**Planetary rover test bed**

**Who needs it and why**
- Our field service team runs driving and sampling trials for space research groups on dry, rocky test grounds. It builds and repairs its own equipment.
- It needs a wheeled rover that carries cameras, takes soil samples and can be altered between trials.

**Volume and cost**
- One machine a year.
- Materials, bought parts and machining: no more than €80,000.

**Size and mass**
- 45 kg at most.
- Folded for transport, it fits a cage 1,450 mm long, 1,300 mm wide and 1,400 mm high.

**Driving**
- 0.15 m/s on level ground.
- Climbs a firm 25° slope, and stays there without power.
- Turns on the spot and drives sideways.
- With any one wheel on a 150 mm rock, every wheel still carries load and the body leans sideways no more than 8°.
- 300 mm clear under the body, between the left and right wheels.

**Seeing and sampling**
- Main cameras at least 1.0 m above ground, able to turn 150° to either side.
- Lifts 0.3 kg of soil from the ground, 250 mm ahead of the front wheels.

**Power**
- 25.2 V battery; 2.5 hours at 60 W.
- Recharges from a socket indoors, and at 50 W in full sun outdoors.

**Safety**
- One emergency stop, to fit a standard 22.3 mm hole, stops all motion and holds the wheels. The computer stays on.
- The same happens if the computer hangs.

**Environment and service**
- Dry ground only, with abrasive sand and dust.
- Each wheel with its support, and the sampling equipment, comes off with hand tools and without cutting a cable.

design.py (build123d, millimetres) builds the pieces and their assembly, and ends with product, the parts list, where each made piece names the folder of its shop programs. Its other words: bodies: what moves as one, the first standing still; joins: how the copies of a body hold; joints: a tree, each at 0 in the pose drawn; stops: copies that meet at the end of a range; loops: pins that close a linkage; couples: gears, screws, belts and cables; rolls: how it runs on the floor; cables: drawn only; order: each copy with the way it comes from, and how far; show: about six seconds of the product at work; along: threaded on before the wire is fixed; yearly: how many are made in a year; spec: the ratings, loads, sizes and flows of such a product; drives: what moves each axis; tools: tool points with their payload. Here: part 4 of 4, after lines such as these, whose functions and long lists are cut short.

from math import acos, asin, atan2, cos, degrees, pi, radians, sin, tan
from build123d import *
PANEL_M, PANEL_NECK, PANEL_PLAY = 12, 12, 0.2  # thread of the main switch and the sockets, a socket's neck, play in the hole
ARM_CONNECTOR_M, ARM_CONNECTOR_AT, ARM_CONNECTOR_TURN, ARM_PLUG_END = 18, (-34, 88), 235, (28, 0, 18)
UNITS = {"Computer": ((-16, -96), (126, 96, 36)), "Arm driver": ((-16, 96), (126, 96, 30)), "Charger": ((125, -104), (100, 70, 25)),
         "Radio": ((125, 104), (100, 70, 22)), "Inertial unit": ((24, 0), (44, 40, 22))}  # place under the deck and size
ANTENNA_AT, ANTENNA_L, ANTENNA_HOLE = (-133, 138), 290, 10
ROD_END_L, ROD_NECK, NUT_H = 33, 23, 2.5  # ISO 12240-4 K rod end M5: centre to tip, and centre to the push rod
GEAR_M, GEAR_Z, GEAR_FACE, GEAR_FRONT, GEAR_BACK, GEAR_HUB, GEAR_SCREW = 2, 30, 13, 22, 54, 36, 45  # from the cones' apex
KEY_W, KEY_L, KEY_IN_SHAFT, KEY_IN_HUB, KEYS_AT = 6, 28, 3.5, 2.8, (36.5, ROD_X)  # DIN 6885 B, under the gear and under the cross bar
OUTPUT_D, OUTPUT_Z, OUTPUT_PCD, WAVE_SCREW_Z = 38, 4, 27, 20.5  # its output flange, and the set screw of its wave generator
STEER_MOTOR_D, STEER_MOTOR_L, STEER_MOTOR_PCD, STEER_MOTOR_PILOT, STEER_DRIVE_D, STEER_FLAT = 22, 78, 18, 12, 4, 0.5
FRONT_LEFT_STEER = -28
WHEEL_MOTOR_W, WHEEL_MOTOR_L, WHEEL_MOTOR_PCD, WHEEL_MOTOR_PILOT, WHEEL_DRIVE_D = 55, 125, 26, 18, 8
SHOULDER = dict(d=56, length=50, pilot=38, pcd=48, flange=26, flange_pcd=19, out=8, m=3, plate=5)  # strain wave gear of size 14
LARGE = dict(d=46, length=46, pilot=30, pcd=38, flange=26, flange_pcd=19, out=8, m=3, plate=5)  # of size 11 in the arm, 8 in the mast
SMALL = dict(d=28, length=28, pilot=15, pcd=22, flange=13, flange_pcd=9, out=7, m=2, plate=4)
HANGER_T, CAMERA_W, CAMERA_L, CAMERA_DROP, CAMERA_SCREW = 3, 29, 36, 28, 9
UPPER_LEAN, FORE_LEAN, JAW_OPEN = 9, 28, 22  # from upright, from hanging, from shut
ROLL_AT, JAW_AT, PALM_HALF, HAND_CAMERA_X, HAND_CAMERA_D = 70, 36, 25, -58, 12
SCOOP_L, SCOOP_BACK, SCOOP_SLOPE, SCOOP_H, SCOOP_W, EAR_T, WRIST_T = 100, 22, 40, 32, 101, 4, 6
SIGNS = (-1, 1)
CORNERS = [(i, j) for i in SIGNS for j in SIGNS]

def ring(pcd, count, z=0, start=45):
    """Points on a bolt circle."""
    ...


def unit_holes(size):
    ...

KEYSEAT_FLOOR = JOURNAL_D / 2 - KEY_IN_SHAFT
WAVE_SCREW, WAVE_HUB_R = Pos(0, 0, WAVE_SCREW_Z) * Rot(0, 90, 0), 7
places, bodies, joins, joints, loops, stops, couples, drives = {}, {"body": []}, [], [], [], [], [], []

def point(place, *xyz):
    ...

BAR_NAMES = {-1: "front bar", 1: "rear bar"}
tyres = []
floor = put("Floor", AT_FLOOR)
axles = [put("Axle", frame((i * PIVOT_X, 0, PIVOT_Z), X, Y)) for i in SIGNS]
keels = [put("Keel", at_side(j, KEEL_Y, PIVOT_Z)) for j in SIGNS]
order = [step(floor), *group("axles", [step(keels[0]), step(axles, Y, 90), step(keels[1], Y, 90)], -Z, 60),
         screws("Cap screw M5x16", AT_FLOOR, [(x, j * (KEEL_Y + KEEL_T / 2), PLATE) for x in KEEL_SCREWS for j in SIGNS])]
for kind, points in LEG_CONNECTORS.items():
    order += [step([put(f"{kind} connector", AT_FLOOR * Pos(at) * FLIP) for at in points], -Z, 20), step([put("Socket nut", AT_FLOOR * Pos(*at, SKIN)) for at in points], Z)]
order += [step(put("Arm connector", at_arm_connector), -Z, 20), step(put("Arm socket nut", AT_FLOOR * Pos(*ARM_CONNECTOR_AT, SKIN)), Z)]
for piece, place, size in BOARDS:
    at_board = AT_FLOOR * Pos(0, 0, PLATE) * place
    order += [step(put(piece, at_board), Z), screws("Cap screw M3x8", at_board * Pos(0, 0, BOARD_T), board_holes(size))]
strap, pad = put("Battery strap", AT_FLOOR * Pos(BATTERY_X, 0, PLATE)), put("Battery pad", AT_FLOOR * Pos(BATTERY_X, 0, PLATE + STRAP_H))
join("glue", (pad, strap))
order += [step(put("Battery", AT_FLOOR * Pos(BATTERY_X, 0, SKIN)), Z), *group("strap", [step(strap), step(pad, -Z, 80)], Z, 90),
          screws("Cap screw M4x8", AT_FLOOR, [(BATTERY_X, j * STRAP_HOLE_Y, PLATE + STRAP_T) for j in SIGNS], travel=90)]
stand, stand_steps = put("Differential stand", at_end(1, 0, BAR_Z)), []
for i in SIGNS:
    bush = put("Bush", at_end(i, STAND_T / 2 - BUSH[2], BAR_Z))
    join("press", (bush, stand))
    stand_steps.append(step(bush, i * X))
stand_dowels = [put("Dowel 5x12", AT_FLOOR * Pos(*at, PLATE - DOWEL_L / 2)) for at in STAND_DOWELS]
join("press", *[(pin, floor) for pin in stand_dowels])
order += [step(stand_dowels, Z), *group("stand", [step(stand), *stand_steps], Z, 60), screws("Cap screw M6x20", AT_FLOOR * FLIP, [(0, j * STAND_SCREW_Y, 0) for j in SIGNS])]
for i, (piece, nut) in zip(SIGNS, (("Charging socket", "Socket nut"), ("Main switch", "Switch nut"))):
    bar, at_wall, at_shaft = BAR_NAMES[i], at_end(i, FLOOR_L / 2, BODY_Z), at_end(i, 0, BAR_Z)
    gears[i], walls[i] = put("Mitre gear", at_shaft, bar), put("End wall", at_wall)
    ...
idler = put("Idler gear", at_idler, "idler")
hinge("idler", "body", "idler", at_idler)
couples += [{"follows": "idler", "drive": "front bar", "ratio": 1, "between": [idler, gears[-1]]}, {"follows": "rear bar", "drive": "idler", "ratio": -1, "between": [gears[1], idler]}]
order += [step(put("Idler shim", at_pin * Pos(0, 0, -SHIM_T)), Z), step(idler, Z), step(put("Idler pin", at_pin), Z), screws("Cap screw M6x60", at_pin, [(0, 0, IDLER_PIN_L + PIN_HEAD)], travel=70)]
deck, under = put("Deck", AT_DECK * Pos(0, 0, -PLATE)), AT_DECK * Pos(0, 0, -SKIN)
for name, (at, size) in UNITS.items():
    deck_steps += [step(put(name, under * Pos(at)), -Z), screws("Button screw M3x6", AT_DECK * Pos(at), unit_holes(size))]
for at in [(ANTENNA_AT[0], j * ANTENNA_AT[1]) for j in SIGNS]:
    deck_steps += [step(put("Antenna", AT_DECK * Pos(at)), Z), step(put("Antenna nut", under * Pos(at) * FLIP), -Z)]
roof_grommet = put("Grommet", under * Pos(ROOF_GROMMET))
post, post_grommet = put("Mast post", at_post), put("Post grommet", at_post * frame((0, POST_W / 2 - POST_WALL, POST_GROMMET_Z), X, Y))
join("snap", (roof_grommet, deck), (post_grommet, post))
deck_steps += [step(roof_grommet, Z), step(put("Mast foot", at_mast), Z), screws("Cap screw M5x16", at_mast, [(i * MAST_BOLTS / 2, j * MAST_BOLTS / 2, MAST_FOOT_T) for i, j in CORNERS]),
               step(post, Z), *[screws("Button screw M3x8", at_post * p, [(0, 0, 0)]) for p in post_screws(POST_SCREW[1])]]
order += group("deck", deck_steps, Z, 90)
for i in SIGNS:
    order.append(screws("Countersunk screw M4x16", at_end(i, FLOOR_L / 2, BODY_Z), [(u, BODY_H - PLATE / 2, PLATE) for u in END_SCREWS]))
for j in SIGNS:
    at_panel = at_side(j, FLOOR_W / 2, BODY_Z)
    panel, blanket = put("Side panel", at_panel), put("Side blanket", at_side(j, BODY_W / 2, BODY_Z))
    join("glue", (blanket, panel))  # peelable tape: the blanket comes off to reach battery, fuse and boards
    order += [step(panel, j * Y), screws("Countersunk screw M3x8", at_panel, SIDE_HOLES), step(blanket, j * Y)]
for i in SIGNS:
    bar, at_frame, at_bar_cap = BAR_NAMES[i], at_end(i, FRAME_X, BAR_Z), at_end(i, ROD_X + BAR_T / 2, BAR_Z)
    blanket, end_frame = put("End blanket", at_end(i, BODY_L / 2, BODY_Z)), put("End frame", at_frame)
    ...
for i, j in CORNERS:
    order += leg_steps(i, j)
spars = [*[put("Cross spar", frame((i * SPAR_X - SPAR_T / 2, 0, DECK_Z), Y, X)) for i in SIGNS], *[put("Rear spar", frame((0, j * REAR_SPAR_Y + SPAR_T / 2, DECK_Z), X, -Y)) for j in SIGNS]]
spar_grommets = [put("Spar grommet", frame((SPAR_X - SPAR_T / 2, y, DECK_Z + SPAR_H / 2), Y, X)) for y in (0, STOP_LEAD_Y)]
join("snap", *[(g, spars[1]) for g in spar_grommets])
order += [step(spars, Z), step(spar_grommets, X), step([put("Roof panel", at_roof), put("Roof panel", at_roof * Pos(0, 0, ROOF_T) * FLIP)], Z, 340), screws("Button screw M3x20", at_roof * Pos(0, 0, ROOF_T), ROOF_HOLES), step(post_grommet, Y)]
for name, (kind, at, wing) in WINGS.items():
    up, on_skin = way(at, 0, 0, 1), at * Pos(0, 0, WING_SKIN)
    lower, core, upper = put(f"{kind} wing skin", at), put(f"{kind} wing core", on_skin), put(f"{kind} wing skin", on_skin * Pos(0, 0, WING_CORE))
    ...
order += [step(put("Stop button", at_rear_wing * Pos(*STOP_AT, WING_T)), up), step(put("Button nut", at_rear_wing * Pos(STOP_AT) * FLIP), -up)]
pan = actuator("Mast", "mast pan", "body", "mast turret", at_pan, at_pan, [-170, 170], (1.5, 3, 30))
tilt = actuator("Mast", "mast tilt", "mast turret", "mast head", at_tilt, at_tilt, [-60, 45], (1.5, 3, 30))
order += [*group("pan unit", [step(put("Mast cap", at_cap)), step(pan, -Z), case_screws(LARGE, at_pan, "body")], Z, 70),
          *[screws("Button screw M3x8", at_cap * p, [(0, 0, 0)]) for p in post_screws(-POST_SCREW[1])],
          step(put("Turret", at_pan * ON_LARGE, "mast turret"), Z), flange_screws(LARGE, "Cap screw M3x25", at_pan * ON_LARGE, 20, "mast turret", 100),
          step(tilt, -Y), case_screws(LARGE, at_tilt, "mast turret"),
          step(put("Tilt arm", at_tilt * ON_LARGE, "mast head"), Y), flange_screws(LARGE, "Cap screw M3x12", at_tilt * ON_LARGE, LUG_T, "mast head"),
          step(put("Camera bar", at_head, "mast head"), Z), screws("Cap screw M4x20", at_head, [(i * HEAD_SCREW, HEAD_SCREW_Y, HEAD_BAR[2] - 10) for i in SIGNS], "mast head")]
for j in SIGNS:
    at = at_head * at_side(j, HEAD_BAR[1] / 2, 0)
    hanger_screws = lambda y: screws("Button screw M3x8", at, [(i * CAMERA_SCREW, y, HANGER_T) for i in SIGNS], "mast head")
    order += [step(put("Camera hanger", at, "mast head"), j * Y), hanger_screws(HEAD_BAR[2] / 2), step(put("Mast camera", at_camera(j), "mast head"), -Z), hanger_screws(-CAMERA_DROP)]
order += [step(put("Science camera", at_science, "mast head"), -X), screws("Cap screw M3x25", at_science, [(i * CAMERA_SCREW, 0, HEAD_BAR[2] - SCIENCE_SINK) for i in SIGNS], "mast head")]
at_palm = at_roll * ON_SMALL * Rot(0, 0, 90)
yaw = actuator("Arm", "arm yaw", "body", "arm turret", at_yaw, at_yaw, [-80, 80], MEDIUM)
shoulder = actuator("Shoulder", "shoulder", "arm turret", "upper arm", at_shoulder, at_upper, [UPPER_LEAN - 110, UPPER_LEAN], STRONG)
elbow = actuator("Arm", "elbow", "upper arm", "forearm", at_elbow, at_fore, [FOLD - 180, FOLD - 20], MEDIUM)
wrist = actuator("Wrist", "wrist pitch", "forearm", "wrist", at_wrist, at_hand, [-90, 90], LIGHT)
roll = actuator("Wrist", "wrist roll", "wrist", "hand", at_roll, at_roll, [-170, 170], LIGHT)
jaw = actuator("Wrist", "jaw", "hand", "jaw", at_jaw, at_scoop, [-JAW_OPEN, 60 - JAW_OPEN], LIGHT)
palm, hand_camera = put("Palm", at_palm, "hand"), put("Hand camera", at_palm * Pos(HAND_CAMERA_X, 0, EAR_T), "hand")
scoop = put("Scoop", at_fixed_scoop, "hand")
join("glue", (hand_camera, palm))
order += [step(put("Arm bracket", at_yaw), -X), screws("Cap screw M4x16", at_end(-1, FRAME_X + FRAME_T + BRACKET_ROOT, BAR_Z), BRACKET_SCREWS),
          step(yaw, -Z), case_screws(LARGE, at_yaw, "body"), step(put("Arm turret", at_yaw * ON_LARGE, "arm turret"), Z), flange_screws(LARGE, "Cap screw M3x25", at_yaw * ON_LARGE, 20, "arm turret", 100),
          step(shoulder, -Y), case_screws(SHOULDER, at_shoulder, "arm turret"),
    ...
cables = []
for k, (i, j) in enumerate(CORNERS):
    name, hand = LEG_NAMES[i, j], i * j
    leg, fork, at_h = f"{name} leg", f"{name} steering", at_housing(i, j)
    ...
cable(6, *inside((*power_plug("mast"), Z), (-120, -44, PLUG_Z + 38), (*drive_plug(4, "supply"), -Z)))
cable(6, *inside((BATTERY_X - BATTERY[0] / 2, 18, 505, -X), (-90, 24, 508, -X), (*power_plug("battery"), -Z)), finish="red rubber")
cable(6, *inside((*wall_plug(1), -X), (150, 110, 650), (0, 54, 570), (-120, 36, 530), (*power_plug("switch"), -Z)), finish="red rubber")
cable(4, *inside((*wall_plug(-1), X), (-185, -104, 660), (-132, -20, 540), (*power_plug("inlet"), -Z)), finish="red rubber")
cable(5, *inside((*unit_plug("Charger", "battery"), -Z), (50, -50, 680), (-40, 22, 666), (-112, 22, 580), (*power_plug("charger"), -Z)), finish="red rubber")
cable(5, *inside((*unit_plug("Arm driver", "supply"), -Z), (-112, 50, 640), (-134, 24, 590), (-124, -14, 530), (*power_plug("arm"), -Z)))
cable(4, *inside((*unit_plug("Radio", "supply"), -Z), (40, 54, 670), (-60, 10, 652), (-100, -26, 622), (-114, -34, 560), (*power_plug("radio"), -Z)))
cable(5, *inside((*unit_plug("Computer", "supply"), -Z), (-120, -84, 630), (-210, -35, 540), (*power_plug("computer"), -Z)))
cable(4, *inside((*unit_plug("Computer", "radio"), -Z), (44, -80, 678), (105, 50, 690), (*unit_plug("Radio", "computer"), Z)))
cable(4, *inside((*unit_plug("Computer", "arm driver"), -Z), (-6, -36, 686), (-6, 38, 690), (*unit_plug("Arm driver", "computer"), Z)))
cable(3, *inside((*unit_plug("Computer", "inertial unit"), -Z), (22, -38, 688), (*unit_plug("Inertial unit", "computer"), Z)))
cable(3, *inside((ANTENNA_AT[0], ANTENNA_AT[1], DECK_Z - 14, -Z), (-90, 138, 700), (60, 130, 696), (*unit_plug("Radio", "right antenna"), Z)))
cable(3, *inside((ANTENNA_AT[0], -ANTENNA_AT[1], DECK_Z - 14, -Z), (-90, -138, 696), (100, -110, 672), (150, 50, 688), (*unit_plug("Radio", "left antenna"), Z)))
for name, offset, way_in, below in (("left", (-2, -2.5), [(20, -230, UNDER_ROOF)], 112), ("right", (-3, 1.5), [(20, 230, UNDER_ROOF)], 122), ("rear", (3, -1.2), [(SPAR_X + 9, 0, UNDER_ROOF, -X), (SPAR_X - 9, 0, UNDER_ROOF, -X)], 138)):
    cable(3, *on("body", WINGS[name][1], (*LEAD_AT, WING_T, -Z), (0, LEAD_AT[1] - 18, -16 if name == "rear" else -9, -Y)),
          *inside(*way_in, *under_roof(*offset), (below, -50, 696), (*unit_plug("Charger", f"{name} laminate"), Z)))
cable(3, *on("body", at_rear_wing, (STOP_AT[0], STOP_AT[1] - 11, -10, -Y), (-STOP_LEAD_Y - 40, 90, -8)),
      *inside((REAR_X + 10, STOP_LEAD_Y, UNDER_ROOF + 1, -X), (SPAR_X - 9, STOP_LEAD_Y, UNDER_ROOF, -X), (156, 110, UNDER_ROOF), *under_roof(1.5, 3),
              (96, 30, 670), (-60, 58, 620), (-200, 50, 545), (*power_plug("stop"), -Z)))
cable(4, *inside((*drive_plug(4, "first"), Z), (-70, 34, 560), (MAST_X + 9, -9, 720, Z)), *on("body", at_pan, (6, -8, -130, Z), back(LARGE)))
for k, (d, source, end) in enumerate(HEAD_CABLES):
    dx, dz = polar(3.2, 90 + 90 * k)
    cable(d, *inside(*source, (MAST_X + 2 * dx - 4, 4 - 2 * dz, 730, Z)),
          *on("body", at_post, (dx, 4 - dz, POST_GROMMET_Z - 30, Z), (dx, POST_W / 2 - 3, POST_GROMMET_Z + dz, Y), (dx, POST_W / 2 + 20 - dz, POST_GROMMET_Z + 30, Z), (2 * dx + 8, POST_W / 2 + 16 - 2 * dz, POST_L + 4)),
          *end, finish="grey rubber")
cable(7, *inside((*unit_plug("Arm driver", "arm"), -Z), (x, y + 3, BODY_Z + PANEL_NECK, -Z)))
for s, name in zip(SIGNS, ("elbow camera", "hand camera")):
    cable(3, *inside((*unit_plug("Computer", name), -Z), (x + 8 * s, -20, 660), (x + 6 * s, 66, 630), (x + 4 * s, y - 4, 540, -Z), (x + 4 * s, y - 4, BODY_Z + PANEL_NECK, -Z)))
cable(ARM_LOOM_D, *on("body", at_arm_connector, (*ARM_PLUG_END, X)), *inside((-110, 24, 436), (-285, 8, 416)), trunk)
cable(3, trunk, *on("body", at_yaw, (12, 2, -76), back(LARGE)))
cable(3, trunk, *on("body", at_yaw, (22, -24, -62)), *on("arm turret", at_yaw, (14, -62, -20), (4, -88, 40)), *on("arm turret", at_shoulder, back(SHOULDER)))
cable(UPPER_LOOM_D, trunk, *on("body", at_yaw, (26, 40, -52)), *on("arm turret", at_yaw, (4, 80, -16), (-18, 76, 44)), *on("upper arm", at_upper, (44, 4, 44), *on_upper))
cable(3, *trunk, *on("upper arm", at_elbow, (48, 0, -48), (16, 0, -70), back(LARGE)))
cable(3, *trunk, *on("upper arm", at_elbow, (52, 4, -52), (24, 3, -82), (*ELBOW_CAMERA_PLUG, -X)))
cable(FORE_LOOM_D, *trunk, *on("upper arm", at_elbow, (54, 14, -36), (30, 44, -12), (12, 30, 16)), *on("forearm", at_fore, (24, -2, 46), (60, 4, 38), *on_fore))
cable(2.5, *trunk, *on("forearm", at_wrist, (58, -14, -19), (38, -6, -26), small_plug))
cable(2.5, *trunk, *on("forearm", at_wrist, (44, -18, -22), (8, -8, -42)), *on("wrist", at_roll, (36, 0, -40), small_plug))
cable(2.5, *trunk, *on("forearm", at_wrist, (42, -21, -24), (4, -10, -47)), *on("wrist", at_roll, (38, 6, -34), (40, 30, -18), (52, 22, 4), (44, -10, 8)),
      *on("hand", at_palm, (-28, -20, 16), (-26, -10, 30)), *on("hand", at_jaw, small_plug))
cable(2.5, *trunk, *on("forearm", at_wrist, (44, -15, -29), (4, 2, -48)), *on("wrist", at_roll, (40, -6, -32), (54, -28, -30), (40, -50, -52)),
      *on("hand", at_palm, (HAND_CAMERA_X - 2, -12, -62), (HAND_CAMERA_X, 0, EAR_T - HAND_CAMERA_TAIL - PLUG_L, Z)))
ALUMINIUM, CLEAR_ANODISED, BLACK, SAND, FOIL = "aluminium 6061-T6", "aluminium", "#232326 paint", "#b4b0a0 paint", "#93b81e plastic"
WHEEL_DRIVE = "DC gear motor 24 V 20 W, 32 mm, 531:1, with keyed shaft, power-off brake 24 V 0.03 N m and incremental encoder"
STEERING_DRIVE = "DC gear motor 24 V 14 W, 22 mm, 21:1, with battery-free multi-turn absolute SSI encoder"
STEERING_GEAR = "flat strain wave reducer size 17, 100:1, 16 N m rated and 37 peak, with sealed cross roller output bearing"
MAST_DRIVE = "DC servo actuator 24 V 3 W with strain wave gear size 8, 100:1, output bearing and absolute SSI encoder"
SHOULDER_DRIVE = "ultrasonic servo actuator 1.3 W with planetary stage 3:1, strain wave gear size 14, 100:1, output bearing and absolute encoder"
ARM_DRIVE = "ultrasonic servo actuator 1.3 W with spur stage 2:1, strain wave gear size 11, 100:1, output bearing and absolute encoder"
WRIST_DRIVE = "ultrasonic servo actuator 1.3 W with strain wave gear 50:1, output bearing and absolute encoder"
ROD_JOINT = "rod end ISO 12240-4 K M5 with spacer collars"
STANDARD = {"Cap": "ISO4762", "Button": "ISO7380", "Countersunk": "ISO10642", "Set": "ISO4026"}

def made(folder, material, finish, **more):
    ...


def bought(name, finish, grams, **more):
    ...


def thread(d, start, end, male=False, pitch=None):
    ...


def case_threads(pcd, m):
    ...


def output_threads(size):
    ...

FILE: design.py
def neck_thread(d, pitch):
    return [thread(d, (0, 0, 0), (0, 0, -PANEL_NECK), True, pitch)]


def nut_thread(d, pitch):
    return [thread(d, (0, 0, 0), (0, 0, 3), pitch=pitch)]


def unit_threads(name):
    return [thread(3, p, (*p[:2], -7)) for p in unit_holes(UNITS[name][1])]


product = {
    "name": "Planetary rover test bed",
    "yearly": 1,
    "pieces": {
        "Floor": made("floor", ALUMINIUM, CLEAR_ANODISED),
        "Deck": made("deck", ALUMINIUM, CLEAR_ANODISED),
        "End wall": made("end_wall", ALUMINIUM, CLEAR_ANODISED),
        "Side panel": made("side_panel", ALUMINIUM, CLEAR_ANODISED),
        "Side blanket": made("side_blanket", "PET", FOIL, flexible=True),
        "End blanket": made("end_blanket", "PET", FOIL, flexible=True),
        "Battery strap": made("battery_strap", "aluminium 5052-H32", CLEAR_ANODISED),
        "Drive board": made("drive_board", "FR4", "green plastic"),
        "Mast board": made("mast_board", "FR4", "green plastic"),
        "Power board": made("power_board", "FR4", "green plastic"),
        "Keel": made("keel", ALUMINIUM, BLACK),
        "Axle": made("axle", "aluminium 7075-T6", BLACK),
        "Axle cap": made("axle_cap", ALUMINIUM, CLEAR_ANODISED),
        "Axle spacer": made("axle_spacer", ALUMINIUM, CLEAR_ANODISED),
        "Leg eye": made("leg_eye", ALUMINIUM, BLACK),
        "Beam tube": made("beam_tube", ALUMINIUM, BLACK),
        "Shin tube": made("shin_tube", ALUMINIUM, BLACK),
        "Knee A": made("knee_a", ALUMINIUM, BLACK),
        "Knee B": made("knee_b", ALUMINIUM, BLACK),
        "Foot": made("foot", ALUMINIUM, BLACK),
        "Cheek": made("cheek", ALUMINIUM, CLEAR_ANODISED),
        "End frame": made("end_frame", ALUMINIUM, BLACK),
        "Cross bar": made("cross_bar", ALUMINIUM, BLACK),
        "Bar shaft": made("bar_shaft", "aluminium 7075-T6", CLEAR_ANODISED),
        "Bar spacer": made("bar_spacer", ALUMINIUM, BLACK),
        "Bar cap": made("bar_cap", ALUMINIUM, BLACK),
        "Differential stand": made("differential_stand", ALUMINIUM, CLEAR_ANODISED),
        "Idler pin": made("idler_pin", "phosphor bronze", "bronze"),
        "Push rod": made("push_rod", ALUMINIUM, BLACK),
        "Steering housing": made("steering_housing", ALUMINIUM, CLEAR_ANODISED),
        "Steering lid": made("steering_lid", ALUMINIUM, CLEAR_ANODISED),
        "Steering flange": made("steering_flange", ALUMINIUM, CLEAR_ANODISED),
        "Strut": made("strut", "aluminium 5052-H32", CLEAR_ANODISED),
        "Sleeve": made("sleeve", ALUMINIUM, BLACK),
        "Sleeve cover": made("sleeve_cover", ALUMINIUM, BLACK),
        "Bearing retainer": made("bearing_retainer", ALUMINIUM, CLEAR_ANODISED),
        "Hub": made("hub", ALUMINIUM, BLACK),
        "Disc": made("disc", ALUMINIUM, CLEAR_ANODISED),
        "Drum": made("drum", ALUMINIUM, "#b4b0a0 hard anodised aluminium"),
        "Drive cap": made("drive_cap", "stainless steel 420", "stainless steel"),
        "Cross spar": made("cross_spar", "aluminium 7075-T6", BLACK),
        "Rear spar": made("rear_spar", "aluminium 7075-T6", BLACK),
        "Roof panel": made("roof_panel", ALUMINIUM, BLACK),
        "Side wing skin": made("side_wing_skin", ALUMINIUM, BLACK),
        "Rear wing skin": made("rear_wing_skin", ALUMINIUM, BLACK),
        "Mast foot": made("mast_foot", ALUMINIUM, CLEAR_ANODISED),
        "Mast post": made("mast_post", ALUMINIUM, CLEAR_ANODISED),
        "Mast cap": made("mast_cap", ALUMINIUM, CLEAR_ANODISED),
        "Turret": made("turret", ALUMINIUM, CLEAR_ANODISED),
        "Tilt arm": made("tilt_arm", ALUMINIUM, CLEAR_ANODISED),
        "Camera bar": made("camera_bar", ALUMINIUM, CLEAR_ANODISED),
        "Camera hanger": made("camera_hanger", ALUMINIUM, CLEAR_ANODISED),
        "Arm bracket": made("arm_bracket", ALUMINIUM, CLEAR_ANODISED),
        "Arm turret": made("arm_turret", ALUMINIUM, CLEAR_ANODISED),
        "Arm lug": made("arm_lug", ALUMINIUM, SAND),
        "Elbow housing": made("elbow_housing", ALUMINIUM, SAND),
        "Wrist housing": made("wrist_housing", ALUMINIUM, SAND),
        "Upper arm tube": made("upper_arm_tube", ALUMINIUM, BLACK),
        "Forearm tube": made("forearm_tube", ALUMINIUM, BLACK),
        "Wrist bracket": made("wrist_bracket", ALUMINIUM, SAND),
        "Palm": made("palm", ALUMINIUM, SAND),
        "Scoop": made("scoop", ALUMINIUM, SAND),
        "Wheel gearmotor": bought(WHEEL_DRIVE, "black paint", 410, threads=case_threads(WHEEL_MOTOR_PCD, 3)),
        "Wheel gearmotor shaft": bought(WHEEL_DRIVE, "steel", 12),
        "Steering gearmotor": bought(STEERING_DRIVE, "#a08a68 paint", 140, threads=case_threads(STEER_MOTOR_PCD, 2)),
        "Steering gearmotor shaft": bought(STEERING_DRIVE, "steel", 3),
        "Steering reducer": bought(STEERING_GEAR, "steel", 270),
        "Steering reducer output": bought(STEERING_GEAR, "steel", 140, threads=[thread(5, p, (*p[:2], OUTPUT_Z + 9)) for p in ring(OUTPUT_PCD, 4, OUTPUT_Z)]),
        "Wave generator": bought(STEERING_GEAR, "steel", 50, threads=[thread(3, (WAVE_HUB_R, 0, WAVE_SCREW_Z), (STEER_DRIVE_D / 2 - 0.7, 0, WAVE_SCREW_Z))]),
        "Mast actuator": bought(MAST_DRIVE, "grey paint", 140, threads=case_threads(LARGE["pcd"], 3)),
        "Mast actuator output": bought(MAST_DRIVE, "steel", 30, threads=output_threads(LARGE)),
        "Arm actuator": bought(ARM_DRIVE, SAND, 180, threads=case_threads(LARGE["pcd"], 3)),
        "Arm actuator output": bought(ARM_DRIVE, "steel", 30, threads=output_threads(LARGE)),
        "Shoulder actuator": bought(SHOULDER_DRIVE, SAND, 310, threads=case_threads(SHOULDER["pcd"], 3)),
        "Shoulder actuator output": bought(SHOULDER_DRIVE, "steel", 50, threads=output_threads(SHOULDER)),
        "Wrist actuator": bought(WRIST_DRIVE, SAND, 60, threads=case_threads(SMALL["pcd"], 2)),
        "Wrist actuator output": bought(WRIST_DRIVE, "steel", 10, threads=output_threads(SMALL)),
        "Bearing 6804 inner": {"bought": "BEARING 6804"},
        "Bearing 6804 outer": {"bought": "BEARING 6804"},
        "Bearing 6808 inner": bought("sealed ball bearing 6808-2RS 40 x 52 x 7", "steel", 14, material="steel"),
        "Bearing 6808 outer": bought("sealed ball bearing 6808-2RS 40 x 52 x 7", "steel", 19, material="steel"),
        "Hub seal": bought("lip seal G 45 x 52 x 4", "black rubber", 5, material="rubber NBR"),
        "Mitre gear": bought("mitre gear module 2, 30 teeth, bore 20 with keyway and set screw thread, carburised", "blackened steel", 282, material="case-hardening steel 16MnCr5",
                             threads=[thread(5, (GEAR_HUB / 2, 0, GEAR_SCREW), (KEYSEAT_FLOOR + KEY_W, 0, GEAR_SCREW))]),
        "Idler gear": bought("mitre gear module 2, 30 teeth, bore 20, carburised", "blackened steel", 287, material="case-hardening steel 16MnCr5"),
        "Gear shim": bought("shim DIN 988 20 x 28 x 0.5", "steel", 1.2, material="steel"),
        "Idler shim": bought("shim DIN 988 15 x 22 x 0.5", "steel", 0.8, material="steel"),
        "Key": bought("parallel key DIN 6885 B 6 x 6 x 28", "steel", 8, material="steel C45"),
        "Rod end": bought(ROD_JOINT, "blackened steel", 11, threads=[thread(5, (0, 0, ROD_END_L), (0, 0, ROD_END_L - 20), male=True)]),
        "Rod end ball": bought(ROD_JOINT, "steel", 5),
        "Lock nut": {"bought": "ISO4035 M5"},
        "Dowel 10x60": bought("hardened dowel pin ISO 8734 10 x 60", "steel", 37, material="bearing steel 100Cr6"),
        "Dowel 5x12": bought("hardened dowel pin ISO 8734 5 x 12", "steel", 1.8, material="bearing steel 100Cr6"),
        "Spring pin 4x8": bought("coiled spring pin ISO 8750 4 x 8", "blackened steel", 0.6, material="spring steel"),
        "Spring pin 3x22": bought("coiled spring pin ISO 8750 3 x 22", "blackened steel", 0.9, material="spring steel"),
        "Bush": bought("PTFE-lined plain bush ISO 3547 12 x 14 x 8", "steel", 2.5, material="steel"),
        "Battery pad": bought("self-adhesive foam pad 25 x 60 x 6", "black rubber", 1.5, material="foam"),
        "P-clip": bought("P-clip for 5 mm cable", "black plastic", 0.4, material="PA6"),
        "Upper arm tie": bought("cable tie 3.6 mm", "black plastic", 0.4, material="PA6"),
        "Forearm tie": bought("cable tie 3.6 mm", "black plastic", 0.4, material="PA6"),
        "Battery": bought("lithium-ion battery pack 25.2 V 7 Ah 20 A with fuse, protection board and thermistor", "blue plastic", 850),
        "Computer": bought("fanless computer 12 V 10 W with RS-485, Ethernet, six USB ports and 12 V digital inputs and outputs", "dark grey paint", 380, threads=unit_threads("Computer")),
        "Arm driver": bought("six-channel ultrasonic motor driver 12 V 2 A", "aluminium", 300, threads=unit_threads("Arm driver")),
        "Charger": bought("solar MPPT boost charger 25.2 V 4 A", "aluminium", 160, threads=unit_threads("Charger")),
        "Radio": bought("wireless LAN radio 12 V 3 W", "dark grey paint", 120, threads=unit_threads("Radio")),
        "Inertial unit": bought("inertial unit with inclinometers, USB 5 V", "red paint", 50, threads=unit_threads("Inertial unit")),

        "Stop button": bought("latching emergency stop button 22 mm with short body, NC contact 24 V 3 A", "red plastic", 35, threads=neck_thread(22, 1)),
        "Button nut": bought("panel nut M22 x 1", "black plastic", 3, threads=nut_thread(22, 1)),
        "Main switch": bought("toggle switch 12 mm with boot, 30 V DC 20 A", "steel", 20, threads=neck_thread(PANEL_M, 0.75)),
        "Switch nut": bought("panel nut M12 x 0.75", "steel", 3, threads=nut_thread(PANEL_M, 0.75)),
        "Charging socket": bought("DC charging socket 12 mm with cap, 30 V 5 A", "black plastic", 10, threads=neck_thread(PANEL_M, 1)),
        "Wheel connector": bought("push-pull connector 12 mm, 8 poles 3 A, key A: panel socket and cable plug", "black plastic", 16, threads=neck_thread(PANEL_M, 1)),
        "Steering connector": bought("push-pull connector 12 mm, 8 poles 3 A, key B: panel socket and cable plug", "black plastic", 16, threads=neck_thread(PANEL_M, 1)),
        "Socket nut": bought("panel nut M12 x 1", "steel", 3, threads=nut_thread(PANEL_M, 1)),
        "Arm connector": bought("push-pull connector 18 mm, 40 poles, keyed: panel socket and elbow plug", "black plastic", 60, threads=neck_thread(ARM_CONNECTOR_M, 1)),
        "Arm socket nut": bought("panel nut M18 x 1", "steel", 5, threads=nut_thread(ARM_CONNECTOR_M, 1)),
        "Antenna": bought("whip antenna 2.4 GHz with bulkhead mount", "black plastic", 40, threads=neck_thread(ANTENNA_HOLE, 0.75)),
        "Antenna nut": bought("panel nut M10 x 0.75", "steel", 2, threads=nut_thread(ANTENNA_HOLE, 0.75)),
        "Grommet": bought("grommet 12 x 16 for 1.5 sheet", "black rubber", 1, material="rubber EPDM"),
        "Post grommet": bought("slit grommet 16 x 20 for 2 sheet", "black rubber", 1, material="rubber EPDM"),
        "Strut grommet": bought("slit sealing grommet 5 x 13 for 8 plate", "black rubber", 1.5, material="rubber EPDM"),
        "Spar grommet": bought("long grommet 4 x 7 for 6 plate", "black rubber", 0.4, material="rubber EPDM"),
        "Side wing core": bought("aluminium honeycomb core 5 mm with film adhesive, cut to size", BLACK, 100),
        "Rear wing core": bought("aluminium honeycomb core 5 mm with film adhesive, cut to size", BLACK, 150),
        "Wing insert": bought("potted panel insert 12 x 5, through hole for M3", "aluminium", 1.4, material=ALUMINIUM),
        "Button insert": bought("spacer ring 22.3 x 32 x 5", "aluminium", 5.6, material=ALUMINIUM),
        "Side laminate": bought("solar laminate 18 V 20 W", "#161c38 plastic", 160, material="PET"),
        "Rear laminate": bought("solar laminate 18 V 30 W", "#161c38 plastic", 240, material="PET"),
        "Mast camera": bought("USB machine camera 29 mm with lens, 5 V 2 W", "dark grey paint", 90, threads=[thread(3, (i * CAMERA_SCREW, j * CAMERA_W / 2, 0), (i * CAMERA_SCREW, j * (CAMERA_W / 2 - 7), 0)) for i, j in CORNERS]),
        "Science camera": bought("USB camera in a 29 mm case, 5 V 1 W", "grey paint", 40, threads=[thread(3, (i * CAMERA_SCREW, 0, 0), (i * CAMERA_SCREW, 0, -8)) for i in SIGNS]),
        "Elbow camera": bought("USB stereo camera 5 V 1.5 W", SAND, 35),
        "Hand camera": bought("USB barrel camera 12 mm with wide lens, 5 V 0.5 W", "grey paint", 16),
        **{name: {"bought": f"{STANDARD[name.split()[0]]} {name.split()[-1]}"} for name in places if " screw " in name},
    },
    "bodies": bodies,
    "joins": joins,
    "joints": joints,
    "loops": loops,
    "stops": stops,
    "couples": couples,
    "drives": drives,
    "tools": [{"on": scoop, "at": list(point(at_palm, 0, 0, JAW_AT + SCOOP_L / 2)), "payload_kg": 0.3}],
    "rolls": {"along": [-1, 0, 0], "wheels": tyres},
    "cables": cables,
    "order": order,
    "show": [{"move": {"front left steering": -FRONT_LEFT_STEER, "mast pan": 70, "mast tilt": 15}, "seconds": 0.8},
             {"move": {"roll": 450, "mast pan": -60, "mast tilt": -10}, "seconds": 1.6},
             {"move": {"front left steering": 30 - FRONT_LEFT_STEER, "front right steering": 22, "rear left steering": -30, "rear right steering": -22,
                       "mast pan": 10, "mast tilt": -50, "arm yaw": 15, "shoulder": -60, "elbow": -15, "wrist pitch": 10, "wrist roll": 90, "jaw": 38}, "seconds": 1.2},
             {"move": {"shoulder": -86, "elbow": -57, "wrist pitch": 0}, "seconds": 0.9},
             {"move": {"jaw": -JAW_OPEN}, "seconds": 0.5},
             {"move": {"arm yaw": -30, "shoulder": -15, "elbow": -20, "wrist pitch": -60, "wrist roll": 0, "mast pan": -25, "mast tilt": -25}, "seconds": 1.3}],
    "spec": {"grams": 35000, "volts": 25.2, "watts": 60, "run_hours": 2.5,
             "loads": [{"joint": bar, "newton_metres": 80} for bar in BAR_NAMES.values()]},  # with the rover's whole weight on two wheels
}
